I want us to add a lockable jewelry box with a see-through lid, for people who keep coins, medals and small heirlooms on a desk or shelf. They now keep them in tins and envelopes because display cases are too big for the room. It should hold at least 100 pieces, each in its own place and on something soft: up to 42 mm across, 8 mm thick and 30 g each. At least 20 should be on view with the lid shut. Owners want to carry a group of pieces to the table without mixing them up. One key has to secure the lot, and it shouldn't be easy to mislay.

With the key out it must fit in 420 mm long, 300 mm deep and 145 mm high, and weigh under 4.5 kg empty. When it's locked, a 50 N tug at the middle of the lid's front edge shouldn't lift it more than 1 mm. Once open, the lid has to stay up by itself, take a 20 N push at its free edge, and not pull the box over even when the box has been emptied. It lives indoors, where humidity swings between about 35 and 65 % over the year. The view has to stay clear after years of dusting.

We'd make about 200 a year and sell them at £240, so I need materials and labour under £95. We're an ordinary small box and cabinet shop: lathe, bandsaw, veneer press, CNC router, spindle moulder, laser, clicker press, upholstery bench and spray room. The usual merchants sell us timber, board, leather, cloth, plastics, glass and fittings, and there's a metalworker and a vacuum former nearby.

---

**What a hundred pieces ask for**

A 42 mm piece needs room for a fingertip beside it. In a square cell of 47.5 mm, the corner leaves (47.5 × √2 − 42) / 2 = 12.6 mm, so no finger hollows are needed. Covered dividers 7 mm wide give a pitch of 54.5 mm. The lowest dividers stand 11 mm over the cell floor, 3 mm above the thickest piece.

The load is small: 120 pieces × 30 g is 3.6 kg, or 35 N. The hard cases are the tug on the locked lid and the push on the open one.

**One lid over a stack, not drawers**

Drawers under a fixed display layer would fit. Four 4 mm boards between the layers bring the height to 144 mm. But a lock on the lid doesn't hold drawers, so they need a locking bar as well, and four fitted fronts. At £95 I choose lift-out trays under one lid, where one lock secures everything.

**Why 6 by 4, five deep**

The tray is 334 x 225 mm over its rims. With clearance, linings and 15 mm walls, the chest is 370 x 260 mm. A seventh column makes it 425 mm long, and a fifth row 315 mm deep before the hinges, so both break the limits. Four trays hold 96 pieces, which is too few. Six make the chest 146 mm high, which is too much. Five hold 120.

Each tray is 18 mm high. The stack of 90 mm stands on a 2 mm padded floor and ends 2 mm under the lid's rails.

**Trays built from wrapped strips**

Pockets routed in solid board would leave 120 five-sided holes to line by hand. Instead, each tray is a 3 mm plywood base with a padded felt sheet, four rims and eight dividers. The strips are 6 mm spruce with round tops, each wrapped in 0.5 mm velvet, which then bends one way only.

The dividers cross in half laps. The five ribs pass through slots in the pad and are glued to the base, and they trap the three cross ribs below them. The rims are rebated over the base's edge.

Bases of 6 mm would add 326 × 217 × 3 mm × 5 × 0.65 g/cm³ = 0.7 kg. That takes an estimated 4.0 kg past the limit.

**Lifting them out**

The trays clear the linings by 2 mm at the ends and 1.5 mm at front and back, too little for fingers. Ribbon tabs 20 mm wide, glued under the base, come up inside the rim. The four lower trays have one at each end. The top tray has a single one at the front, so that less ribbon lies under the glass. It tips the tray up for the other hand. The tray's diagonal, √(225² + 18²) = 225.7 mm, passes the 228 mm opening. All bases have the same three notches, so there is one base to make.

**Walls sized by the lock**

A lock on the wall's inner face would stand in the trays' way, so I let a bought one-lever lock into the wall's top edge. Its mortise is 5.2 mm wide. In 15 mm of mahogany it leaves 6.4 mm outside, where the escutcheon's screws reach 6.3 mm deep, and 3.4 mm inside. With the same outer skin, a 12 mm wall would keep only 0.4 mm inside.

The corners are mitred through the outer 5 mm, so no end grain shows. Behind that they are stepped, which locates the walls while the glue sets.

The floor is 4 mm plywood, in a groove with 0.5 mm of room at each edge. A solid board would move about 239 mm × 0.2 % × 5 points of moisture = 2.4 mm, more than the 1 mm there is.

**The window**

Acrylic is lighter but scratches under a duster, so the pane is 3 mm float glass. It sits 5 mm deep in a slot in the 20 x 15 mm rails, bedded in silicone, with 1 mm of room at each edge. Loose beads would allow a new pane, but they mean four more mouldings to mitre and fix. Cost decides for the slot. The opening of 330 x 220 mm shows the whole 320 x 211 mm field of cells.

**A lid that holds itself open**

A folding stay would need room beside the trays, where there is 2 mm at most. Two bought brass hinges that stop at 100 degrees do the job inside their knuckles. The lid's weight then lies about 31 mm behind the pins.

A 20 N push at the free edge, 263 mm from the pins, gives 5.3 N m, and the lid's own weight brings that to 5.5 N m. Spread over six screws 7.5 mm from the wall's edge, that is 5500 / (6 × 7.5) = 122 N each. I estimate that a screw holds about 400 N, which is to be tested. The four lid-leaf necks, 9.8 x 3 mm, see 5500 / (4 × 14.7 mm³) = 94 MPa, below the 120 MPa or so at which soft brass yields.

**Making 200 a year**

- Walls and rails: planed mahogany, routed, varnished with the glue faces masked. Recesses have cutter radii, and all four rails share one section.
- Strips: 60 a chest, 12,000 a year, so they are moulded in long lengths and sawn. Only the laps are routed.
- Floor and bases: sawn plywood, with the bases' notches routed.
- Pads: 1,000 a year with 20 slots each, so they are cut with a steel-rule die. Wall and floor linings are laser-cut.
- Bought: lock set with catch, key and escutcheon, hinges, pane, screws, dowels, felt feet, ribbon, and a white tassel that makes the key easy to find.

**Putting it together**

1. Slide the floor into the front wall, then glue on the end walls and the back wall.
2. Add feet and linings, then the lock and escutcheon.
3. Build each tray: pad, cross ribs, ribs, tabs, rims. Stack the trays.
4. Glue the lid's rails on their dowels in two halves, and close them round the pane.
5. Screw on catch and hinges, and hang the lid. Put in the key and tie on the tassel.

**Against the brief**

- At least 100 pieces, 20 on view: met, 120 and 24, each in its own cell on 2 mm of felt.
- Pieces of 42 x 8 mm: met, cells 47.5 mm square and at least 11 mm deep.
- Groups carried apart: met, 24 to a tray.
- One key for everything: met. Hard to mislay: the tassel serves it; to be proved in use.
- Size with the key out: met, 370 x 269 x 128 mm over hinges and escutcheon, within 420 x 300 x 145 mm.
- Under 4.5 kg: about 4.0 kg by estimate, to be weighed.
- Locked lid under 50 N: play at the catch is 0.2 + 0.1 = 0.3 mm; the bending of the hook's 2.5 x 1.5 mm stem is to be worked out before release, and the total with bending is to be tested.
- Lid stays open: met, by its own weight.
- 20 N push: stresses as above; screw hold to be tested.
- No tipping when emptied: met for the lid's own weight. Its 0.8 kg acts 36 mm behind the rear feet's edge, against about 1.4 kg of body 128 mm in front of it. A 20 N push does tip the emptied chest unless a hand holds it, with or without its trays: without them, about 7.5 N m stands against 1.5 N m. This stays open. The brief's author is to be asked whether a hand may steady it; if not, the chest needs a fixing to the desk or shelf, which isn't in the model yet.
- Humidity: to be tested through a cycle.
- Clear view: glass serves it; to be proved in use.
- £95: not costed; materials and labour are to be priced before release, with the wrapping of 60 strips timed. The single lock, slotted pane, shared rail section, common base and bought fittings serve it.

Trade-offs I accept:

- A broken pane means opening the glued frame.
- The top tray's cells are open under the glass, 9 mm above the rim, so pieces spill if the chest is turned over. In the lower trays, a thin coin can slip over the dividers if the chest is stood on edge: the gap is 1 to 2 mm, and up to 4 mm where the stack's 2 mm of play opens it.
- The velvet seams show where strips meet, and the trays' undersides are bare plywood.
- The floor stands 14 mm up the walls, which costs height.
- The lid's seam is wood on wood and keeps out only dust.
- With key and tassel left in, the chest is about 303 mm deep.

design.py (build123d, millimetres) builds the pieces and their assembly, and ends with product, the parts list, where each made piece names the folder of its shop programs. Its other words: bodies: what moves as one, the first standing still; joins: how the copies of a body hold; joints: a tree, each at 0 in the pose drawn; after: joints that move first; holds_by: the pair that keeps a setting, or hand, or load; flexible: thin and springy; stops: copies that meet at the end of a range; followers: pushed along until they touch; cables: drawn only; order: each copy with the way it comes from, and how far; show: about six seconds of the product at work; comes_out: pulls right out; pushed: stays until it is moved on; bends: pressed aside as the other moves; in_place: wound, tied or threaded where it sits; carries: the load of its use; yearly: how many are made in a year; spec: the ratings, loads, sizes and flows of such a product; turn: leaves its place by turning; aside: pushed off its place meanwhile.

FILE: design.py
"""Coin chest with a glazed lid, a key lock and five velvet trays."""
from math import acos, degrees

from build123d import *


# Body
LENGTH, DEPTH, HEIGHT = 370, 260, 112
WALL, MITRE = 15, 5  # corners are mitred outside and rebated inside
EASE = 0.6  # chamfer on both sides of the lid's seam
FIT = 0.3  # room round the brass plates and the tray bases
FLOOR, FLOOR_Z, GROOVE_W, GROOVE_DEPTH = 4, 14, 4.2, 5
LINING, PADDING = 1, 2
FOOT_D, FOOT = 12, 1
INNER_L, INNER_D = LENGTH - 2 * WALL, DEPTH - 2 * WALL
FLOOR_L, FLOOR_D = (side + 2 * GROOVE_DEPTH - 1 for side in (INNER_L, INNER_D))
LINING_H = HEIGHT - FLOOR_Z - FLOOR
RIM = FOOT + HEIGHT

# Lid
RAIL_W, RAIL_H, RAIL_R = 20, 15, 4
GLASS, SLOT_Z, SLOT_W, SLOT_DEPTH, GLASS_ROOM = 3, 7, 3.4, 6, 1
DOWEL_D, DOWEL_L, DOWEL_IN, DOWEL_BORE, DOWEL_HOLE = 5, 16, 10.5, 5.1, 8.5  # one across each mitre

# Hinges and wood screws
HINGE_X, HINGE_L, LEAF_W, LEAF_T, LEAF_R = 115, 50, 12, 3, 3  # stop butt hinges, five knuckles, three screws a leaf
PIN_BACK, HINGE_PIN, KNUCKLE_R, HINGE_PITCH, OPEN = 3.5, 3, 3.2, 17, 100
SCREW_D, SCREW_L, PILOT, CLEAR = 2.5, 12, 1.75, 2.7  # countersunk wood screw 2.5 x 12
SMALL_D, SMALL_L, SMALL_PILOT, SMALL_CLEAR = 2, 8, 1.4, 2.2  # countersunk wood screw 2 x 8
LEAF_HOLES = [-HINGE_PITCH, 0, HINGE_PITCH]
HINGE_HOLES = [side * HINGE_X + x for side in (-1, 1) for x in LEAF_HOLES]

# Trays
TRAYS, COLUMNS, ROWS, CELL = 5, 6, 4, 47.5  # four trays like the top one
CORE, VELVET = 6, 0.5
RIM_H, RIB_H, CROSS_H = 13, 12, 11  # over the pad
BASE, REBATE, LAP_Z, LAP_W = 3, 3, 5.5, 7.1
RIBBON, TAB_W, TAB_L, TAB_NOTCH, TAB_NOTCH_R = 0.25, 20, 24, 26, 3  # lifting tabs
STRIP = CORE + 2 * VELVET
PITCH = CELL + STRIP
FIELD_L, FIELD_D = COLUMNS * PITCH - STRIP, ROWS * PITCH - STRIP
BASE_L, BASE_D = (side + 2 * (VELVET + REBATE - FIT) for side in (FIELD_L, FIELD_D))
GRID_L, GRID_D = FIELD_L - 2 * RIBBON, FIELD_D - 2 * RIBBON  # the tabs pass between grid and rim
TRAY_H = BASE + PADDING + RIM_H
RIBS_AT = [(i - COLUMNS / 2) * PITCH for i in range(1, COLUMNS)]
CROSS_AT = [(i - ROWS / 2) * PITCH for i in range(1, ROWS)]

# Bought one-lever full-mortise box lock, about the key's axis
BACKSET = 13.5
LOCK_IN = 9  # from the wall's face to the middle of the case
PLATE_L, PLATE_W, PLATE_T, PLATE_PITCH = 70, 8, 2, 60
CASE_L, CASE_LOW, CAVITY, SKIN, PLAY = 42, -8.5, 2.8, 0.8, 0.1
MORTISE_L, MORTISE_W, MORTISE_DEPTH, MORTISE_R = 45, 5.2, 23, 2.5
KEYWAY_W, KEYWAY_L = 5, 5  # keyhole in the wood
BOLT_T, BOLT_LOW, BOLT_TOP, TAIL, SHOULDER, THROW, OVERRUN = 1.5, 2.3, 9, -11.5, 10, 4, 0.2
NOSE_L, NOSE_H, NOSE_LEAD, TALON_W, TALON_R, FLARE = 4.5, 2.5, 0.8, 6.3, 1.5, 1
LEVER_T, PIVOT, PIVOT_D, HUB_D, BELLY, LEVER_TOP, LIFT_ANGLE = 1, (-16.5, 8.5), 2, 3.6, 4.85, 9.4, 5
STUMP_X, STUMP_W, NOTCH_W, NOTCH_DEPTH = 6, 1.5, 1.8, 1
SPRING_T, SPRING_ROOT, SPRING_TIP, PRELOAD = 0.4, (-20.5, 11), -6, 0.4
BARREL_D, BORE_D, BORE_L, PIN_D = 4, 2.5, 3.2, 2.4  # the barrel runs on a pin that is part of the case
BIT_R, BIT_W, BIT_L = 6, 2.5, 2.4
BARREL_ROOM, BIT_ROOM = 0.25, 0.5
CATCH_X, CATCH_L, CATCH_PITCH, GATE_L = 16.5, 26, 17, 7
HOOK_W, HOOK_T, HOOK_L, STEM_W, HOOK_LEAD, HOOK_PLAY = 6, 1.5, 9.7, 2.5, 0.5, 0.2
SWEEP_R = BIT_R + BIT_ROOM
CASE_TOP, NOSE_LOW, STROKE = BACKSET - PLATE_T, BOLT_TOP - NOSE_H, THROW / 2 + OVERRUN

# Escutcheon, key and tassel
OVAL_L, OVAL_H, OVAL_END_R, OVAL_T, OVAL_EDGE = 24, 17, 6.5, 2, 1.5
OVAL_DROP, OVAL_PITCH, OVAL_SINK = 3.5, 16.5, 0.3
KEYHOLE_D, KEYHOLE_NECK, KEYHOLE_FOOT, KEYHOLE_LOW, KEYHOLE_R = 6, 2.8, 4.6, -6, 0.5
COLLARS_Y, BALL_Y, BALL_D, NECK_D, BOW_Y = (-13.2, -14.4), -17, 5, 3.4, -27.5
BOW_WIRE, ROOT_WIRE, BOW_SIDE, BOW_END, CUSP, NUB = 2.3, 2.8, 6.6, 5.6, (2.2, 2), (5.2, -3.7)
CORD_D, CORD_L, TASSEL_L, HEAD_D, HEAD_L, SKIRT_D = 1.2, 31, 61, 10, 18, 24

UP = (Align.CENTER, Align.CENTER, Align.MIN)
DOWN = (Align.CENTER, Align.CENTER, Align.MAX)
FROM_Y0 = (Align.CENTER, Align.MIN)


def pair(pitch, x=0, y=0):
    return [(x - pitch / 2, y), (x + pitch / 2, y)]


def panel(length, width, thickness):
    with BuildPart() as part:
        Box(length, width, thickness, align=UP)
    return part.part


def round_ended(length, width):
    with BuildSketch() as outline:
        SlotOverall(length, width)
    return outline.sketch


def rectangle(x0, y0, x1, y1):
    with BuildSketch() as outline:
        Polygon((x0, y0), (x1, y0), (x1, y1), (x0, y1), align=None)
    return outline.sketch


def recess(plane, outline, depth, screws):
    """The room for a brass plate under the plane, with the pilots of its screws."""
    with BuildPart() as room:
        with BuildSketch(plane):
            offset(outline, amount=FIT)
        extrude(amount=-depth)
        with BuildSketch(plane):
            with Locations(*screws):
                Circle(PILOT / 2)
        extrude(amount=-SCREW_L)
    return room.part


def hinge_recesses(plane):
    with BuildSketch() as outline:
        with Locations(*pair(2 * HINGE_X)):
            RectangleRounded(HINGE_L, 2 * LEAF_W, LEAF_R)
    return recess(plane, outline.sketch, LEAF_T, [(x, plane.y_dir.Y * WALL / 2) for x in HINGE_HOLES])


def wall(length, rebate):
    """Outer face at y = 0. Behind the mitre, each end steps back to `rebate` from the corner."""
    half = [(length / 2, 0), (length / 2 - MITRE, MITRE), (length / 2 - rebate, MITRE), (length / 2 - rebate, WALL)]
    with BuildPart() as part:
        with BuildSketch():
            Polygon(*dict.fromkeys(half + [(-x, y) for x, y in reversed(half)]), align=None)
        extrude(amount=HEIGHT)
        with Locations((0, WALL, FLOOR_Z)):
            Box(length, 2 * GROOVE_DEPTH, GROOVE_W, align=UP, mode=Mode.SUBTRACT)
        chamfer(part.edges().filter_by(Axis.X).group_by(Axis.Z)[-1].sort_by(Axis.Y)[0], EASE)
    return part.part


def make_front_wall():
    with BuildPart() as part:
        add(wall(LENGTH, WALL))
        add(recess(Plane((0, WALL / 2, HEIGHT)), round_ended(PLATE_L, PLATE_W), PLATE_T, pair(PLATE_PITCH)), mode=Mode.SUBTRACT)
        with BuildSketch(Plane((0, LOCK_IN, HEIGHT))):
            RectangleRounded(MORTISE_L, MORTISE_W, MORTISE_R)
        extrude(amount=-MORTISE_DEPTH, mode=Mode.SUBTRACT)
        with BuildSketch(Plane.XZ):
            with Locations((0, HEIGHT - BACKSET - KEYWAY_L / 2)):
                SlotCenterToCenter(KEYWAY_L, KEYWAY_W, rotation=90)
            with Locations(*pair(OVAL_PITCH, y=HEIGHT - BACKSET - OVAL_DROP)):
                Circle(SMALL_PILOT / 2)
        extrude(amount=-LOCK_IN, mode=Mode.SUBTRACT)
    return part.part


def make_back_wall():
    with BuildPart() as part:
        add(wall(LENGTH, WALL))
        add(hinge_recesses(Plane.XY.offset(HEIGHT)), mode=Mode.SUBTRACT)
    return part.part


def make_end_wall():
    return wall(DEPTH, MITRE)


def make_floor():
    return panel(FLOOR_L, FLOOR_D, FLOOR)


def make_floor_lining():
    return panel(INNER_L - 2 * LINING, INNER_D - 2 * LINING, PADDING)


def make_long_lining():
    return panel(INNER_L, LINING_H, LINING)


def make_end_lining():
    return panel(INNER_D - 2 * LINING, LINING_H, LINING)


def mitred(bar, length):
    """Cuts both ends at 45 degrees, to `length` at y = 0 and shorter toward +y."""
    with BuildPart() as part:
        add(bar)
        for side in (-1, 1):
            split(bisect_by=Plane((side * length / 2, 0, 0), z_dir=(-side, -1, 0)))
    return part.part


def dowel_planes(length):
    return [Plane((side * (length / 2 - DOWEL_IN), DOWEL_IN, RAIL_H / 2), z_dir=(-side, -1, 0)) for side in (-1, 1)]


def rail(length):
    with BuildPart() as bar:
        with BuildSketch(Plane.YZ) as section:
            Rectangle(RAIL_W, RAIL_H, align=Align.MIN)
            fillet(section.vertices().group_by(Axis.X)[0].sort_by(Axis.Y)[-1], RAIL_R)
            chamfer(section.vertices().group_by(Axis.X)[0].sort_by(Axis.Y)[0], EASE)
            with Locations((RAIL_W, SLOT_Z)):
                Rectangle(2 * SLOT_DEPTH, SLOT_W, align=FROM_Y0, mode=Mode.SUBTRACT)
        extrude(amount=length / 2, both=True)
    with BuildPart() as part:
        add(mitred(bar.part, length))
        with Locations(*dowel_planes(length)):
            Cylinder(DOWEL_BORE / 2, DOWEL_HOLE, align=UP, mode=Mode.SUBTRACT)
    return part.part


def make_front_rail():
    under = Plane((CATCH_X, LOCK_IN, 0), x_dir=(1, 0, 0), z_dir=(0, 0, -1))
    with BuildPart() as part:
        add(rail(LENGTH))
        add(recess(under, round_ended(CATCH_L, PLATE_W), PLATE_T, pair(CATCH_PITCH)), mode=Mode.SUBTRACT)
    return part.part


def make_back_rail():
    with BuildPart() as part:
        add(rail(LENGTH))
        add(hinge_recesses(Plane((0, 0, 0), x_dir=(1, 0, 0), z_dir=(0, 0, -1))), mode=Mode.SUBTRACT)
    return part.part


def make_end_rail():
    return rail(DEPTH)


def make_pane():
    edge = RAIL_W - SLOT_DEPTH + GLASS_ROOM
    return panel(LENGTH - 2 * edge, DEPTH - 2 * edge, GLASS)


def make_dowel():
    with BuildPart() as part:
        Cylinder(DOWEL_D / 2, DOWEL_L)
        chamfer(part.edges().filter_by(GeomType.CIRCLE), 0.5)
    return part.part


def make_foot():
    with BuildPart() as part:
        Cylinder(FOOT_D / 2, FOOT, align=UP)
    return part.part


def leaf(side):
    """A hinge leaf about its pin, under the seam (side -1) or over it (side 1)."""
    with BuildPart() as part:
        with BuildSketch() as outline:
            with Locations((0, -PIN_BACK - LEAF_W)):
                Rectangle(HINGE_L, LEAF_W, align=FROM_Y0)
            fillet(outline.vertices().group_by(Axis.Y)[0], LEAF_R)
        extrude(amount=side * LEAF_T)
        with Locations(Plane((0, -PIN_BACK - WALL / 2, 0), x_dir=(1, 0, 0), z_dir=(0, 0, -side))):
            with Locations(*[(x, 0) for x in LEAF_HOLES]):
                CounterSinkHole(CLEAR / 2, SCREW_D, counter_sink_angle=90)
    return part.part


def knuckles(*numbers):
    return [Plane.YZ.offset(n * HINGE_L / 5) for n in numbers]


def make_body_leaf():
    with BuildPart() as part:
        add(leaf(-1))
        with BuildSketch(*knuckles(-2, 0, 2)):
            Circle(KNUCKLE_R)
            Rectangle(PIN_BACK, LEAF_T, align=Align.MAX)
        extrude(amount=HINGE_L / 10, both=True)
        Cylinder(HINGE_PIN / 2, HINGE_L, rotation=(0, 90, 0))
    return part.part


def make_lid_leaf():
    with BuildPart() as part:
        add(leaf(1))
        with BuildSketch(*knuckles(-1, 1)):
            Circle(KNUCKLE_R)
            Rectangle(PIN_BACK, LEAF_T, align=(Align.MAX, Align.MIN))
            Rectangle(PIN_BACK, LEAF_T - 0.2, rotation=OPEN, align=Align.MAX)  # the heel that stops the lid
            Circle(HINGE_PIN / 2 + 0.04, mode=Mode.SUBTRACT)
        extrude(amount=HINGE_L / 10 - PLAY, both=True)
    return part.part


def screw(d, length):
    """A countersunk, cross-recessed wood screw, with the head's face at z = 0."""
    with BuildPart() as part:
        with BuildSketch(Plane.XZ):
            Polygon((0, 0), (0, -length), (0.1, -length), (d / 2, 1.2 * d - length), (d / 2, -d / 2), (d, 0), align=None)
        revolve(axis=Axis.Z)
        with BuildSketch():
            Rectangle(d * 1.1, d / 4)
            Rectangle(d / 4, d * 1.1)
        extrude(amount=-d / 3, mode=Mode.SUBTRACT)
    return part.part


def make_screw():
    return screw(SCREW_D, SCREW_L)


def make_escutcheon_screw():
    return screw(SMALL_D, SMALL_L)


def make_tray_base():
    """Notched where a tab comes up round its edge."""
    with BuildPart() as part:
        add(panel(BASE_L, BASE_D, BASE))
        with BuildSketch():
            with Locations(*END_TABS, FRONT_TAB):
                RectangleRounded(TAB_NOTCH, TAB_NOTCH, TAB_NOTCH_R, align=(Align.CENTER, Align.MAX))
        extrude(amount=BASE, mode=Mode.SUBTRACT)
    return part.part


def make_tray_pad():
    """The ribs reach through its slots to the base."""
    with BuildPart() as part:
        with BuildSketch():
            Rectangle(GRID_L, GRID_D)
            with GridLocations(PITCH, PITCH, COLUMNS - 1, ROWS):
                Rectangle(LAP_W, CELL, mode=Mode.SUBTRACT)
        extrude(amount=PADDING)
    return part.part


def make_tab():
    """A ribbon glued under the base, led up inside the rim and folded in over a divider."""
    high = BASE + PADDING + RIB_H
    with BuildPart() as part:
        with BuildSketch(Plane.YZ):
            add(rectangle(-RIBBON, -RIBBON, TAB_L, high + RIBBON))
            add(rectangle(0, 0, TAB_L, high), mode=Mode.SUBTRACT)
        extrude(amount=TAB_W / 2, both=True)
    return part.part


def strip(length, height, wrap):
    """A round-topped strip, `height` high when covered: its wooden core, or the velvet round it."""
    with BuildPart() as part:
        with BuildSketch(Plane.YZ):
            if wrap:
                SlotCenterToCenter(2 * height - STRIP, STRIP, rotation=90)
            SlotCenterToCenter(2 * height - STRIP, CORE, rotation=90, mode=Mode.SUBTRACT if wrap else Mode.ADD)
            split(bisect_by=Plane.ZX)
        extrude(amount=length / 2, both=True)
    return part.part


def rim(field, wrap):
    with BuildPart() as part:
        add(mitred(strip(field + 2 * STRIP, TRAY_H, wrap), field + STRIP))
        with Locations((0, CORE / 2, 0)):
            Box(LENGTH, 2 * REBATE, BASE, align=UP, mode=Mode.SUBTRACT)
    return part.part


def divider(length, height, laps, lap_z, lap_side, wrap):
    with BuildPart() as part:
        add(strip(length, height, wrap))
        with Locations(*[(x, 0, lap_z) for x in laps]):
            Box(LAP_W, 2 * STRIP, height, align=lap_side, mode=Mode.SUBTRACT)
    return part.part


def make_long_rim(wrap=False):
    return rim(FIELD_L, wrap)


def make_end_rim(wrap=False):
    return rim(FIELD_D, wrap)


def make_rib(wrap=False):
    return divider(GRID_D, PADDING + RIB_H, CROSS_AT, PADDING + LAP_Z, DOWN, wrap)


def make_cross_rib(wrap=False):
    return divider(GRID_L, CROSS_H, RIBS_AT, LAP_Z, UP, wrap)


def spring_section():
    tip = (SPRING_TIP, LEVER_TOP - PRELOAD)
    with BuildSketch() as section:
        Polygon(SPRING_ROOT, tip, *[(x, z + SPRING_T) for x, z in (tip, SPRING_ROOT)], align=None)
    return section.sketch


def make_lock_case():
    front, plate = Plane.XZ.offset(CAVITY / 2), Plane((0, WALL / 2 - LOCK_IN, BACKSET))
    with BuildPart() as part:
        with BuildSketch(front):
            add(rectangle(-CASE_L / 2, CASE_LOW, CASE_L / 2, CASE_TOP))
        extrude(amount=-CAVITY - SKIN)
        with BuildSketch(plate):
            SlotOverall(PLATE_L, PLATE_W)
        extrude(amount=-PLATE_T)
        with Locations(plate), Locations(*pair(PLATE_PITCH)):
            CounterSinkHole(CLEAR / 2, SCREW_D, counter_sink_angle=90)
        with BuildSketch(front):  # room for bit, bolt, nose, stump and hook
            Circle(SWEEP_R)
            Circle(PIN_D / 2, mode=Mode.SUBTRACT)
            add(rectangle(TAIL - STROKE, BOLT_LOW - PLAY, SHOULDER + STROKE, BOLT_TOP + PLAY))
            add(rectangle(SHOULDER, NOSE_LOW - PLAY, CATCH_X, BOLT_TOP + PLAY))
            add(rectangle(STUMP_X - STUMP_W, BOLT_TOP, STUMP_X + STUMP_W, CASE_TOP))
            add(rectangle(CATCH_X - GATE_L / 2, BOLT_LOW, CATCH_X + GATE_L / 2, BACKSET))
        extrude(amount=-CAVITY, mode=Mode.SUBTRACT)
        with BuildSketch(front):  # room for lever and spring
            add(rectangle(PIVOT[0] - HUB_D / 2 - 2 * PLAY, BELLY, STUMP_X, CASE_TOP))
            add(spring_section())
            with Locations(PIVOT):
                Circle(PIVOT_D / 2, mode=Mode.SUBTRACT)
        extrude(amount=-LEVER_T - 2 * PLAY, mode=Mode.SUBTRACT)
    return part.part


def make_lock_cover():
    with BuildPart() as part:
        with BuildSketch(Plane.XZ.offset(CAVITY / 2)):
            add(rectangle(-CASE_L / 2, CASE_LOW, CASE_L / 2, CASE_TOP))
            Circle(BARREL_D / 2 + BARREL_ROOM, mode=Mode.SUBTRACT)
            with Locations((0, -(BIT_R - BIT_W / 2) / 2)):
                SlotCenterToCenter(BIT_R - BIT_W / 2, BIT_W + 2 * BIT_ROOM, rotation=90, mode=Mode.SUBTRACT)
        extrude(amount=SKIN)
    return part.part


def make_bolt():
    """The key's bit works in the flared talon; the lever's stump drops into one notch or the other."""
    back = Plane.XZ.offset(PLAY - CAVITY / 2)
    with BuildPart() as part:
        with BuildSketch(back) as outline:
            add(rectangle(TAIL, BOLT_LOW, SHOULDER, BOLT_TOP))
            RectangleRounded(TALON_W, 2 * SWEEP_R, TALON_R, mode=Mode.SUBTRACT)
            fillet(outline.vertices().group_by(Axis.Y)[0].sort_by(Axis.X)[1:3], FLARE)
            with Locations(*pair(THROW, STUMP_X, BOLT_TOP)):
                Rectangle(NOTCH_W, 2 * NOTCH_DEPTH, mode=Mode.SUBTRACT)
        extrude(amount=BOLT_T)
        with BuildSketch(back) as nose:
            add(rectangle(SHOULDER, NOSE_LOW, SHOULDER + NOSE_L, BOLT_TOP))
            chamfer(nose.vertices().group_by(Axis.X)[-1].sort_by(Axis.Y)[0], NOSE_LEAD)
        extrude(amount=CAVITY - 2 * PLAY)
    return part.part


def make_lever():
    """The bit lifts it by the belly; its stump reaches back over the bolt."""
    front, (x, z) = Plane.XZ.offset(CAVITY / 2 - PLAY), PIVOT
    end, low = STUMP_X + STUMP_W / 2, BOLT_TOP - NOTCH_DEPTH
    with BuildPart() as part:
        with BuildSketch(front):
            Polygon((x, z - HUB_D / 2), (-BELLY, BELLY), (BELLY, BELLY), (end, low), (end, LEVER_TOP), (x, LEVER_TOP), align=None)
            with Locations(PIVOT):
                Circle(HUB_D / 2)
                Circle((PIVOT_D + PLAY) / 2, mode=Mode.SUBTRACT)
        extrude(amount=-LEVER_T)
        with BuildSketch(front):
            add(rectangle(end - STUMP_W, low, end, LEVER_TOP))
        extrude(amount=2 * PLAY - CAVITY)
    return part.part


def make_spring():
    """A leaf staked in the case's slit, drawn PRELOAD into the lever's back."""
    with BuildPart() as part:
        with BuildSketch(Plane.XZ.offset(CAVITY / 2 - PLAY)):
            add(spring_section())
        extrude(amount=-LEVER_T)
    return part.part


def make_catch():
    with BuildPart() as part:
        with BuildSketch():
            SlotOverall(CATCH_L, PLATE_W)
        extrude(amount=PLATE_T)
        with Locations(-Plane.XY), Locations(*pair(CATCH_PITCH)):
            CounterSinkHole(CLEAR / 2, SCREW_D, counter_sink_angle=90)
        with BuildSketch(Plane.XZ):
            add(rectangle(-HOOK_W / 2, -HOOK_L, HOOK_W / 2, 0))
            add(rectangle(-HOOK_W / 2, NOSE_LOW - HOOK_PLAY - BACKSET, HOOK_W / 2 - STEM_W, 0), mode=Mode.SUBTRACT)
        extrude(amount=HOOK_T / 2, both=True)
        chamfer(part.faces().sort_by(Axis.Z)[0].edges(), HOOK_LEAD)
    return part.part


def make_escutcheon():
    a, b, r = OVAL_L / 2, OVAL_H / 2, OVAL_END_R
    flank_r = (a * a + b * b - 2 * a * r) / (2 * (b - r))  # a four-centre oval
    x, y, _ = Vector(a - r, 0) + Vector(a - r, flank_r - b).normalized() * r
    with BuildPart() as part:
        with BuildSketch():
            with BuildLine():
                for s in (-1, 1):
                    ThreePointArc((s * x, -y), (s * a, 0), (s * x, y))
                    ThreePointArc((-x, s * y), (0, s * b), (x, s * y))
            make_face()
        extrude(amount=OVAL_T)
        fillet(part.faces().sort_by(Axis.Z)[-1].edges(), OVAL_EDGE)
        with BuildSketch() as keyhole:
            Polygon((-KEYHOLE_FOOT / 2, KEYHOLE_LOW), (KEYHOLE_FOOT / 2, KEYHOLE_LOW),
                    (KEYHOLE_NECK / 2, OVAL_DROP), (-KEYHOLE_NECK / 2, OVAL_DROP), align=None)
            fillet(keyhole.vertices().group_by(Axis.Y)[0], KEYHOLE_R)
            with Locations((0, OVAL_DROP)):
                Circle(KEYHOLE_D / 2)
        extrude(amount=OVAL_T, mode=Mode.SUBTRACT)
        with Locations(Plane.XY.offset(OVAL_T - OVAL_SINK)), Locations(*pair(OVAL_PITCH)):
            CounterSinkHole(SMALL_CLEAR / 2, SMALL_D, counter_sink_angle=90)
    return part.part

def make_key():
    """Bow and bit lie in the xy plane."""
    cx, cy = CUSP
    with BuildPart() as part:
        with BuildSketch(Plane.XZ):
            Circle(BARREL_D / 2)
            SlotCenterPoint(((BIT_R - BIT_W / 2) / 2, 0), (0, 0), BIT_W)
        extrude(amount=BIT_L / 2, both=True)
        with Locations(Plane.XZ):
            Cylinder(BARREL_D / 2, -BALL_Y, align=UP)
            Cylinder(NECK_D / 2, -BOW_Y - BOW_END, align=UP)
            with Locations(*[(0, 0, -y) for y in COLLARS_Y]):
                Torus(BARREL_D / 2 - 0.1, 0.5)
            with Locations((0, 0, -BALL_Y)):
                Sphere(BALL_D / 2)
        with BuildLine(Plane((0, BOW_Y, 0)), mode=Mode.PRIVATE) as lobes:
            for s in (-1, 1):
                ThreePointArc((s * cx, -cy), (s * BOW_SIDE, 0), (s * cx, cy))
                ThreePointArc((-cx, s * cy), (0, s * BOW_END), (cx, s * cy))
        with Locations((0, BOW_Y)), GridLocations(2 * cx, 2 * cy, 2, 2):
            Sphere(ROOT_WIRE / 2 + 0.1)
        for lobe, wire in zip(lobes.line.edges().sort_by(Axis.Y), 3 * [BOW_WIRE] + [ROOT_WIRE]):  # the lobe at the neck carries the torque
            with BuildSketch(lobe ^ 0):
                Circle(wire / 2)
            sweep(path=lobe)
        with Locations(*pair(2 * NUB[0], y=BOW_Y + NUB[1])):
            Sphere(0.7)
        with Locations(Plane.XZ.offset(-BIT_L / 2)):
            Cylinder(BORE_D / 2, BORE_L, align=UP, mode=Mode.SUBTRACT)
    return part.part


def make_tassel():
    """Knot, head, bound neck and skirt, hanging from z = 0."""
    r = HEAD_D / 2
    with BuildPart() as part:
        with BuildSketch(Plane.XZ):
            with BuildLine():
                ThreePointArc((0, 0), (1.8, -1.5), (1.4, -3.5))
                Spline((1.4, -3.5), (r, -8), (r - 0.3, -13), (r - 1, 2 - HEAD_L))
                Polyline((r - 1, 2 - HEAD_L), (r - 1, -HEAD_L - 1), (r - 1.7, -HEAD_L - 1), (SKIRT_D / 2 - 4, 6 - TASSEL_L), (0, 6 - TASSEL_L), (0, 0))
            make_face()
        revolve(axis=Axis.Z)
        with BuildPart(mode=Mode.PRIVATE) as strand:
            with BuildLine(Plane.XZ) as fall:
                ThreePointArc((r - 1.75, -HEAD_L), (r + 1.5, -(HEAD_L + TASSEL_L) / 2), (SKIRT_D / 2, -TASSEL_L))
            with BuildSketch(fall.line ^ 0):
                Circle(0.6)
            sweep()
        with PolarLocations(0, 16):
            add(strand.part)
    return part.part


SIDES = [Rot(0, 0, turn) * Pos(0, -size / 2) for turn, size in ((0, DEPTH), (90, LENGTH), (180, DEPTH), (270, LENGTH))]
FRONT, RIGHT, BACK, LEFT = SIDES
ON_FEET, ON_RIM = Pos(0, 0, FOOT), Pos(0, 0, RIM)
LINED = Pos(0, WALL + LINING, RIM - LINING_H / 2) * Rot(90, 0, 0)
WALL_Y, LOCK_Y, KEY_Z, PIN_Y = (DEPTH - WALL) / 2, LOCK_IN - DEPTH / 2, RIM - BACKSET, DEPTH / 2 + PIN_BACK
LOCK, UPRIGHT, OVERHEAD = Pos(0, LOCK_Y, KEY_Z), Rot(90, 0, 0), Rot(180, 0, 0)
OVAL = Pos(0, -DEPTH / 2, KEY_Z - OVAL_DROP) * UPRIGHT
HINGE_SCREWS = [Pos(x, WALL_Y, RIM) for x in HINGE_HOLES]
STACK = [Pos(0, 0, FOOT + FLOOR_Z + FLOOR + PADDING + i * TRAY_H) for i in range(TRAYS)]
LONG_RIMS = [tray * Rot(0, 0, turn) * Pos(0, -ROWS * PITCH / 2) for tray in STACK for turn in (0, 180)]
END_RIMS = [tray * Rot(0, 0, turn) * Pos(0, -COLUMNS * PITCH / 2) for tray in STACK for turn in (90, 270)]
RIBS = [tray * Pos(x, 0, BASE) * Rot(0, 0, 90) for tray in STACK for x in RIBS_AT]
CROSS_RIBS = [tray * Pos(0, y, BASE + PADDING) for tray in STACK for y in CROSS_AT]
END_TABS, FRONT_TAB = [Rot(0, 0, turn) * Pos(0, -GRID_L / 2) for turn in (90, 270)], Pos(0, -GRID_D / 2)
# The deep trays come up by a tab at each end; the tray on show is tipped up by one behind the front rail
TABS = [[tray * at for at in END_TABS] for tray in STACK[:-1]] + [[STACK[-1] * FRONT_TAB]]
HANG = Vector(0, LOCK_Y + BOW_Y - BOW_END, KEY_Z - BOW_WIRE - CORD_D)
TASSEL_TOP = HANG - (0, 0, CORD_L)


def copies(piece, places):
    return [place * piece for place in places]


if __name__ == "__main__":
    assembly = Compound(children=[
        ON_FEET * FRONT * make_front_wall(),  # Front wall-1
        ON_FEET * BACK * make_back_wall(),  # Back wall-1
        *copies(make_end_wall(), [ON_FEET * RIGHT, ON_FEET * LEFT]),  # End wall
        Pos(0, 0, FOOT + FLOOR_Z) * make_floor(),  # Floor-1
        Pos(0, 0, FOOT + FLOOR_Z + FLOOR) * make_floor_lining(),  # Floor lining-1
        *copies(make_long_lining(), [FRONT * LINED, BACK * LINED]),  # Long lining
        *copies(make_end_lining(), [RIGHT * LINED, LEFT * LINED]),  # End lining
        *copies(make_foot(), GridLocations(INNER_L - 2 * WALL, DEPTH - WALL, 2, 2)),  # Foot
        ON_RIM * FRONT * make_front_rail(),  # Front rail-1
        ON_RIM * BACK * make_back_rail(),  # Back rail-1
        *copies(make_end_rail(), [ON_RIM * RIGHT, ON_RIM * LEFT]),  # End rail
        *copies(make_dowel(), [ON_RIM * side * plane.location for side in (FRONT, BACK) for plane in dowel_planes(LENGTH)]),  # Dowel
        Pos(0, 0, RIM + SLOT_Z) * make_pane(),  # Pane-1
        *copies(make_body_leaf(), [Pos(*at, RIM) for at in pair(2 * HINGE_X, y=PIN_Y)]),  # Body leaf
        *copies(make_lid_leaf(), [Pos(*at, RIM) for at in pair(2 * HINGE_X, y=PIN_Y)]),  # Lid leaf
        *copies(make_screw(), HINGE_SCREWS + [Pos(*at, RIM) for at in pair(PLATE_PITCH, y=-WALL_Y)]),  # Screw
        *copies(make_screw(), [at * OVERHEAD for at in HINGE_SCREWS + [Pos(*at, RIM) for at in pair(CATCH_PITCH, CATCH_X, LOCK_Y)]]),  # Screw
        LOCK * make_lock_case(),  # Lock case-1
        LOCK * Pos(THROW / 2, 0) * make_bolt(),  # Bolt-1
        LOCK * make_lever(),  # Lever-1
        LOCK * make_spring(),  # Spring-1
        LOCK * make_lock_cover(),  # Lock cover-1
        Pos(CATCH_X, LOCK_Y, RIM) * make_catch(),  # Catch-1
        OVAL * make_escutcheon(),  # Escutcheon-1
        *copies(make_escutcheon_screw(), [OVAL * Pos(*at, OVAL_T - OVAL_SINK) for at in pair(OVAL_PITCH)]),  # Escutcheon screw
        LOCK * make_key(),  # Key-1
        Pos(TASSEL_TOP) * make_tassel(),  # Tassel-1
        *copies(make_tray_base(), STACK),  # Tray base
        *copies(make_tray_pad(), [tray * Pos(0, 0, BASE) for tray in STACK]),  # Tray pad
        *copies(make_long_rim(), LONG_RIMS),  # Long rim
        *copies(make_long_rim(wrap=True), LONG_RIMS),  # Long rim wrap
        *copies(make_end_rim(), END_RIMS),  # End rim
        *copies(make_end_rim(wrap=True), END_RIMS),  # End rim wrap
        *copies(make_rib(), RIBS),  # Rib
        *copies(make_rib(wrap=True), RIBS),  # Rib wrap
        *copies(make_cross_rib(), CROSS_RIBS),  # Cross rib
        *copies(make_cross_rib(wrap=True), CROSS_RIBS),  # Cross rib wrap
        *copies(make_tab(), sum(TABS, [])),  # Tab
    ])


def made(name, material, finish):
    return {name: {"folder": name.lower().replace(" ", "_"), "material": material, "finish": finish}}


def named(piece, *numbers):
    return [f"{piece}-{n}" for n in numbers]


def put(what, way, travel):
    return {"put": what, "from": way, "travel": travel}


STRIPS = {"Long rim": 2, "End rim": 2, "Cross rib": ROWS - 1, "Rib": COLUMNS - 1}


def in_tray(n, kind, wrap=""):
    return named(kind + wrap, *range((n - 1) * STRIPS[kind] + 1, n * STRIPS[kind] + 1))


def tabs(n):
    return named("Tab", *range(2 * n - 1, 2 * n - 1 + len(TABS[n - 1])))


def tray_copies(n):
    return [f"Tray base-{n}", f"Tray pad-{n}", *tabs(n)] + [c for kind in STRIPS for wrap in ("", " wrap") for c in in_tray(n, kind, wrap)]


def tray_joins(n):
    on_base = [f"Tray pad-{n}", *tabs(n), *in_tray(n, "Long rim"), *in_tray(n, "End rim"), *in_tray(n, "Rib")]
    pairs = [[c, f"Tray base-{n}"] for c in on_base]
    pairs += [list(two) for kind in STRIPS for two in zip(in_tray(n, kind, " wrap"), in_tray(n, kind))]
    return pairs + [[a, b] for long, short in (("Long rim", "End rim"), ("Cross rib", "Rib")) for a in in_tray(n, long) for b in in_tray(n, short)]


def covered(n, *kinds):
    return [step for kind in kinds for core, velvet in zip(in_tray(n, kind), in_tray(n, kind, " wrap")) for step in (
        {"group": f"covered {core}", "steps": [{"put": [core]}, put([velvet], ABOVE, 30)]}, put([f"@covered {core}"], ABOVE, 30))]


def tray_steps(n):
    steps = [{"put": [f"Tray base-{n}"]}, put([f"Tray pad-{n}"], ABOVE, 20), *covered(n, "Cross rib", "Rib"),
             *[put([tab], list(-Plane(at).y_dir), 30) for tab, at in zip(tabs(n), TABS[n - 1])], *covered(n, "Long rim", "End rim")]
    return [{"group": f"tray {n}", "steps": steps}, put([f"@tray {n}"], ABOVE, HEIGHT)]


def cord(side):
    """One leg of the tassel's loop, hitched round the outer lobe of the bow."""
    wire, out = Vector(side * 1.6, HANG.Y + 0.6, KEY_Z), Vector(side * 0.6, -0.8)
    up, leg, reach = Vector(ABOVE), Vector(side * CORD_D / 2, 0), (BOW_WIRE + CORD_D) / 2
    turn = [(wire + a * reach, b) for a, b in ((-up, out), (out, up), (up, -out), (-out, -up))] + [(HANG + leg, -up)]
    through = [["key", list(at), list(way)] for at, way in turn] + [["tassel", list(TASSEL_TOP + leg), BELOW]]
    return {"d": CORD_D, "finish": "white fabric", "through": through}


ABOVE, BELOW, BEFORE, BEHIND = [0, 0, 1], [0, 0, -1], [0, -1, 0], [0, 1, 0]
LAYERS = range(1, TRAYS + 1)
STAIN, BEIGE = "mahogany", "#c4a582 fabric"
BRASS = {"material": "brass C360", "finish": "brass"}
HINGE = {"bought": f"solid brass stop butt hinge {HINGE_L} x {2 * (LEAF_W + PIN_BACK):g} x {LEAF_T}, {OPEN} degrees", **BRASS}
BOX_LOCK = {"bought": f"brass full-mortise box lock, one lever, plate {PLATE_L} x {PLATE_W}, backset {BACKSET}", **BRASS}
LOCK_PARTS = ["Lock case", "Lock cover", "Bolt", "Lever", "Spring"]
BIT_MEETS_BOLT = degrees(acos((BOLT_LOW - BIT_W / 2) / (BIT_R - BIT_W / 2)))  # from upright
KEY_RANGE = [BIT_MEETS_BOLT - 450, 270 - BIT_MEETS_BOLT]
BOLT_RANGE = [-THROW - OVERRUN, OVERRUN]
UNLOCKED = -270
WALLS = ["Front wall-1", "Back wall-1", *named("End wall", 1, 2)]
RAILS = ["Front rail-1", "Back rail-1", *named("End rail", 1, 2)]
LID = [*RAILS, "Pane-1", "Catch-1", *named("Dowel", 1, 2, 3, 4), *named("Lid leaf", 1, 2), *named("Screw", *range(9, 17))]

product = {
    "name": "Coin chest with glazed lid, lock and five trays",
    "yearly": 200,
    "pieces": {
        **made("Front wall", "mahogany", STAIN), **made("Back wall", "mahogany", STAIN), **made("End wall", "mahogany", STAIN),
        **made("Front rail", "mahogany", STAIN), **made("Back rail", "mahogany", STAIN), **made("End rail", "mahogany", STAIN),
        **made("Floor", "plywood", "maple"), **made("Tray base", "plywood", "maple"),
        **made("Long lining", "fabric", BEIGE), **made("End lining", "fabric", BEIGE),
        **made("Floor lining", "felt", BEIGE), **made("Tray pad", "felt", BEIGE),
        **{name: piece for kind in STRIPS for name, piece in (made(kind, "spruce", "spruce") | made(kind + " wrap", "fabric", BEIGE)).items()},
        # Lock, catch, key and escutcheon are sold as one set
        **dict.fromkeys(LOCK_PARTS, BOX_LOCK),
        "Spring": {**BOX_LOCK, "material": "stainless spring steel 301", "finish": "stainless steel", "flexible": True},
        "Catch": {"bought": f"hooked strike plate {CATCH_L} x {PLATE_W} of the box lock set", **BRASS},
        "Key": {"bought": "pipe key with openwork bow of the box lock set", "material": "brass CC754S", "finish": "polished brass"},
        "Escutcheon": {"bought": f"oval escutcheon {OVAL_L} x {OVAL_H} of the box lock set", **BRASS, "finish": "polished brass"},
        "Tab": {"bought": f"woven ribbon {TAB_W} wide, cut to length", "material": "fabric", "finish": BEIGE},
        "Pane": {"bought": "float glass 340 x 230 x 3, edges ground", "material": "glass", "finish": "clear"},
        "Dowel": {"bought": "beech dowel 5 x 16", "material": "beech", "finish": "beech"},
        "Foot": {"bought": "self-adhesive felt pad 12 x 1", "material": "felt", "finish": "brown felt"},
        "Body leaf": HINGE, "Lid leaf": HINGE,
        "Screw": {"bought": f"WOOD {SCREW_D}x{SCREW_L}", "finish": "brass"},
        "Escutcheon screw": {"bought": f"WOOD {SMALL_D}x{SMALL_L}", "finish": "brass"},
        "Tassel": {"bought": f"rayon key tassel {TASSEL_L} mm with cord loop", "material": "fabric", "finish": "white fabric", "grams": 2},
    },
    "bodies": {
        "chest": ["Front wall-1"],
        "lid": LID,
        "key": ["Key-1"], "bolt": ["Bolt-1"], "lever": ["Lever-1"], "tassel": ["Tassel-1"],
        **{f"tray {n}": tray_copies(n) for n in LAYERS},
    },
    "joins": [[a, b, "glue"] for a, b in [
        *[(long, end) for frame in (WALLS, RAILS) for long in frame[:2] for end in frame[2:]],
        *zip(named("Dowel", 1, 2, 3, 4), 2 * ["Front rail-1"] + 2 * ["Back rail-1"]),
        *zip(named("Dowel", 1, 2, 3, 4), named("End rail", 2, 1, 1, 2)),
        *zip(named("Foot", 1, 2, 3, 4), 2 * ["Front wall-1", "Back wall-1"]),
        *zip(named("Long lining", 1, 2) + named("End lining", 1, 2), WALLS),
        *[("Pane-1", side) for side in RAILS],  # bedded in silicone
        *[("Floor-1", side) for side in WALLS], ("Floor lining-1", "Floor-1"),
        *[two for n in LAYERS for two in tray_joins(n)],
    ]],
    "joints": [
        # The key also pulls out with its bit down, locked (90) or unlocked (-270); the joint only turns
        {"name": "key", "type": "hinge", "on": "chest", "moves": "key", "at": [0, LOCK_Y, KEY_Z], "axis": BEHIND, "range": KEY_RANGE, "holds_by": "hand"},
        {"name": "bolt", "type": "slide", "on": "chest", "moves": "bolt", "at": [0, LOCK_Y, KEY_Z + SWEEP_R], "axis": [1, 0, 0],
         "range": BOLT_RANGE, "holds_by": ["Lever-1", "Bolt-1"]},
        {"name": "lever", "type": "hinge", "on": "chest", "moves": "lever", "at": [PIVOT[0], LOCK_Y, KEY_Z + PIVOT[1]], "axis": BEFORE, "range": [0, LIFT_ANGLE]},
        # The cord has a fixed length: the tassel swings on it, or is lifted and lets it go slack
        {"name": "tassel", "type": "cord", "on": "key", "moves": "tassel", "at": list(HANG), "axis": BELOW, "range": [-CORD_L / 2, 0], "holds_by": "hand"},
        {"name": "lid", "type": "hinge", "on": "chest", "moves": "lid", "at": [0, PIN_Y, RIM], "axis": [-1, 0, 0], "range": [0, OPEN],
         "after": {"key": UNLOCKED}, "holds_by": "hand"},
        *[{"name": f"tray {n}", "type": "slide", "on": "chest", "moves": f"tray {n}", "at": list(STACK[n - 1].position),
           "axis": ABOVE, "range": [0, HEIGHT], "comes_out": True, "holds_by": "hand",
           "after": {"key": UNLOCKED, "lid": OPEN, **{f"tray {above}": HEIGHT for above in LAYERS[n:]}}} for n in LAYERS],
    ],
    "stops": [
        {"joint": "lid", "at": 0, "between": ["Front rail-1", "Front wall-1"]},
        {"joint": "lid", "at": OPEN, "between": ["Lid leaf-1", "Body leaf-1"]},
        *[{"joint": "bolt", "at": at, "between": ["Bolt-1", "Lock case-1"]} for at in BOLT_RANGE],
        {"joint": "lever", "at": 0, "between": ["Lever-1", "Bolt-1"]},
        {"joint": "lever", "at": LIFT_ANGLE, "between": ["Lever-1", "Lock case-1"]},
        *[{"joint": "key", "at": at, "between": ["Key-1", "Bolt-1"]} for at in KEY_RANGE],
        *[{"joint": f"tray {n}", "at": 0,
           "between": [in_tray(n, "Long rim")[0], in_tray(n - 1, "Long rim", " wrap")[0] if n > 1 else "Floor lining-1"]} for n in LAYERS],
    ],
    "followers": [
        {"joint": "bolt", "between": ["Bolt-1", "Key-1"], "pushed": True},
        {"joint": "lever", "between": ["Lever-1", "Key-1", "Bolt-1"], "toward": -1},
    ],
    "bends": [["Spring-1", "Lever-1"]],
    "cables": [cord(side) for side in (-1, 1)],
    "order": [
        {"put": ["Front wall-1"]}, put(["Floor-1"], BEHIND, 20),
        put(["End wall-1"], [1, 0, 0], 30), put(["End wall-2"], [-1, 0, 0], 30), put(["Back wall-1"], BEHIND, 30),
        put(named("Foot", 1, 2, 3, 4), BELOW, 10),
        put(named("Long lining", 1, 2), ABOVE, HEIGHT), put(named("End lining", 1, 2), ABOVE, HEIGHT), put(["Floor lining-1"], ABOVE, HEIGHT),
        put([f"{part}-1" for part in LOCK_PARTS], ABOVE, 30), put(named("Screw", 7, 8), ABOVE, 20),
        put(["Escutcheon-1"], BEFORE, 10), put(named("Escutcheon screw", 1, 2), BEFORE, 10),
        *[step for n in LAYERS for step in tray_steps(n)],
        {"group": "back half", "steps": [{"put": ["Back rail-1"]}, put(["Dowel-4"], [-1, -1, 0], 20), put(["End rail-2"], [-1, -1, 0], 20)]},
        {"group": "lid", "steps": [
            {"put": ["Front rail-1"]}, put(["Dowel-2"], [1, 1, 0], 20), put(["End rail-1"], [1, 1, 0], 20),
            put(["Dowel-1"], [-1, 1, 0], 20), put(["Dowel-3"], [-1, 1, 0], 20), put(["Pane-1"], [-1, 1, 0], 30), put(["@back half"], [-1, 1, 0], 30),
            put(["Catch-1"], BELOW, 10), put(named("Screw", 15, 16), BELOW, 20),
            put(["Lid leaf-1", "Body leaf-1"], BELOW, 10), put(["Lid leaf-2", "Body leaf-2"], BELOW, 10),
            {**put(named("Screw", *range(9, 15)), BELOW, 20), "aside": dict.fromkeys(named("Body leaf", 1, 2), [0, RAIL_W, 0])}]},
        {**put(["@lid"], ABOVE, 30), "aside": {"Bolt-1": [-THROW, 0, 0]}},  # with the bolt drawn back
        {**put(named("Screw", *range(1, 7)), ABOVE, 20), "aside": dict.fromkeys(LID, [0, LENGTH, 0])},
        {**put(["Key-1"], BEFORE, 20), "turn": {"at": [0, LOCK_Y, KEY_Z], "axis": BEHIND, "angle": 90}},
        {"put": ["Tassel-1"], "in_place": "tied"},
    ],
    "show": [
        {"move": {"key": UNLOCKED}, "seconds": 1.2}, {"move": {"lid": OPEN}, "seconds": 1.2},
        {"move": {f"tray {TRAYS}": 60}, "seconds": 0.8}, {"move": {f"tray {TRAYS}": 0}, "seconds": 0.8},
        {"move": {"lid": 0}, "seconds": 1.2}, {"move": {"key": 0}, "seconds": 1},
    ],
    "carries": [{"on": [f"Tray pad-{TRAYS}"], "newtons": 8}, {"on": ["Floor lining-1"], "newtons": 36}],
    "spec": {
        "size": [LENGTH, None, RIM + RAIL_H],
        "work": [{"drive": "key", "by": "finger", "out": "bolt", "travel": THROW}],
        "loads": [{"on": "Front rail-1", "newtons": 50, "way": ABOVE, "at": [0, -DEPTH / 2, RIM + RAIL_H / 2]},
                  {"joint": "lid", "newtons": 20}],  # a push on the open lid that all but tips the full chest
    },
}
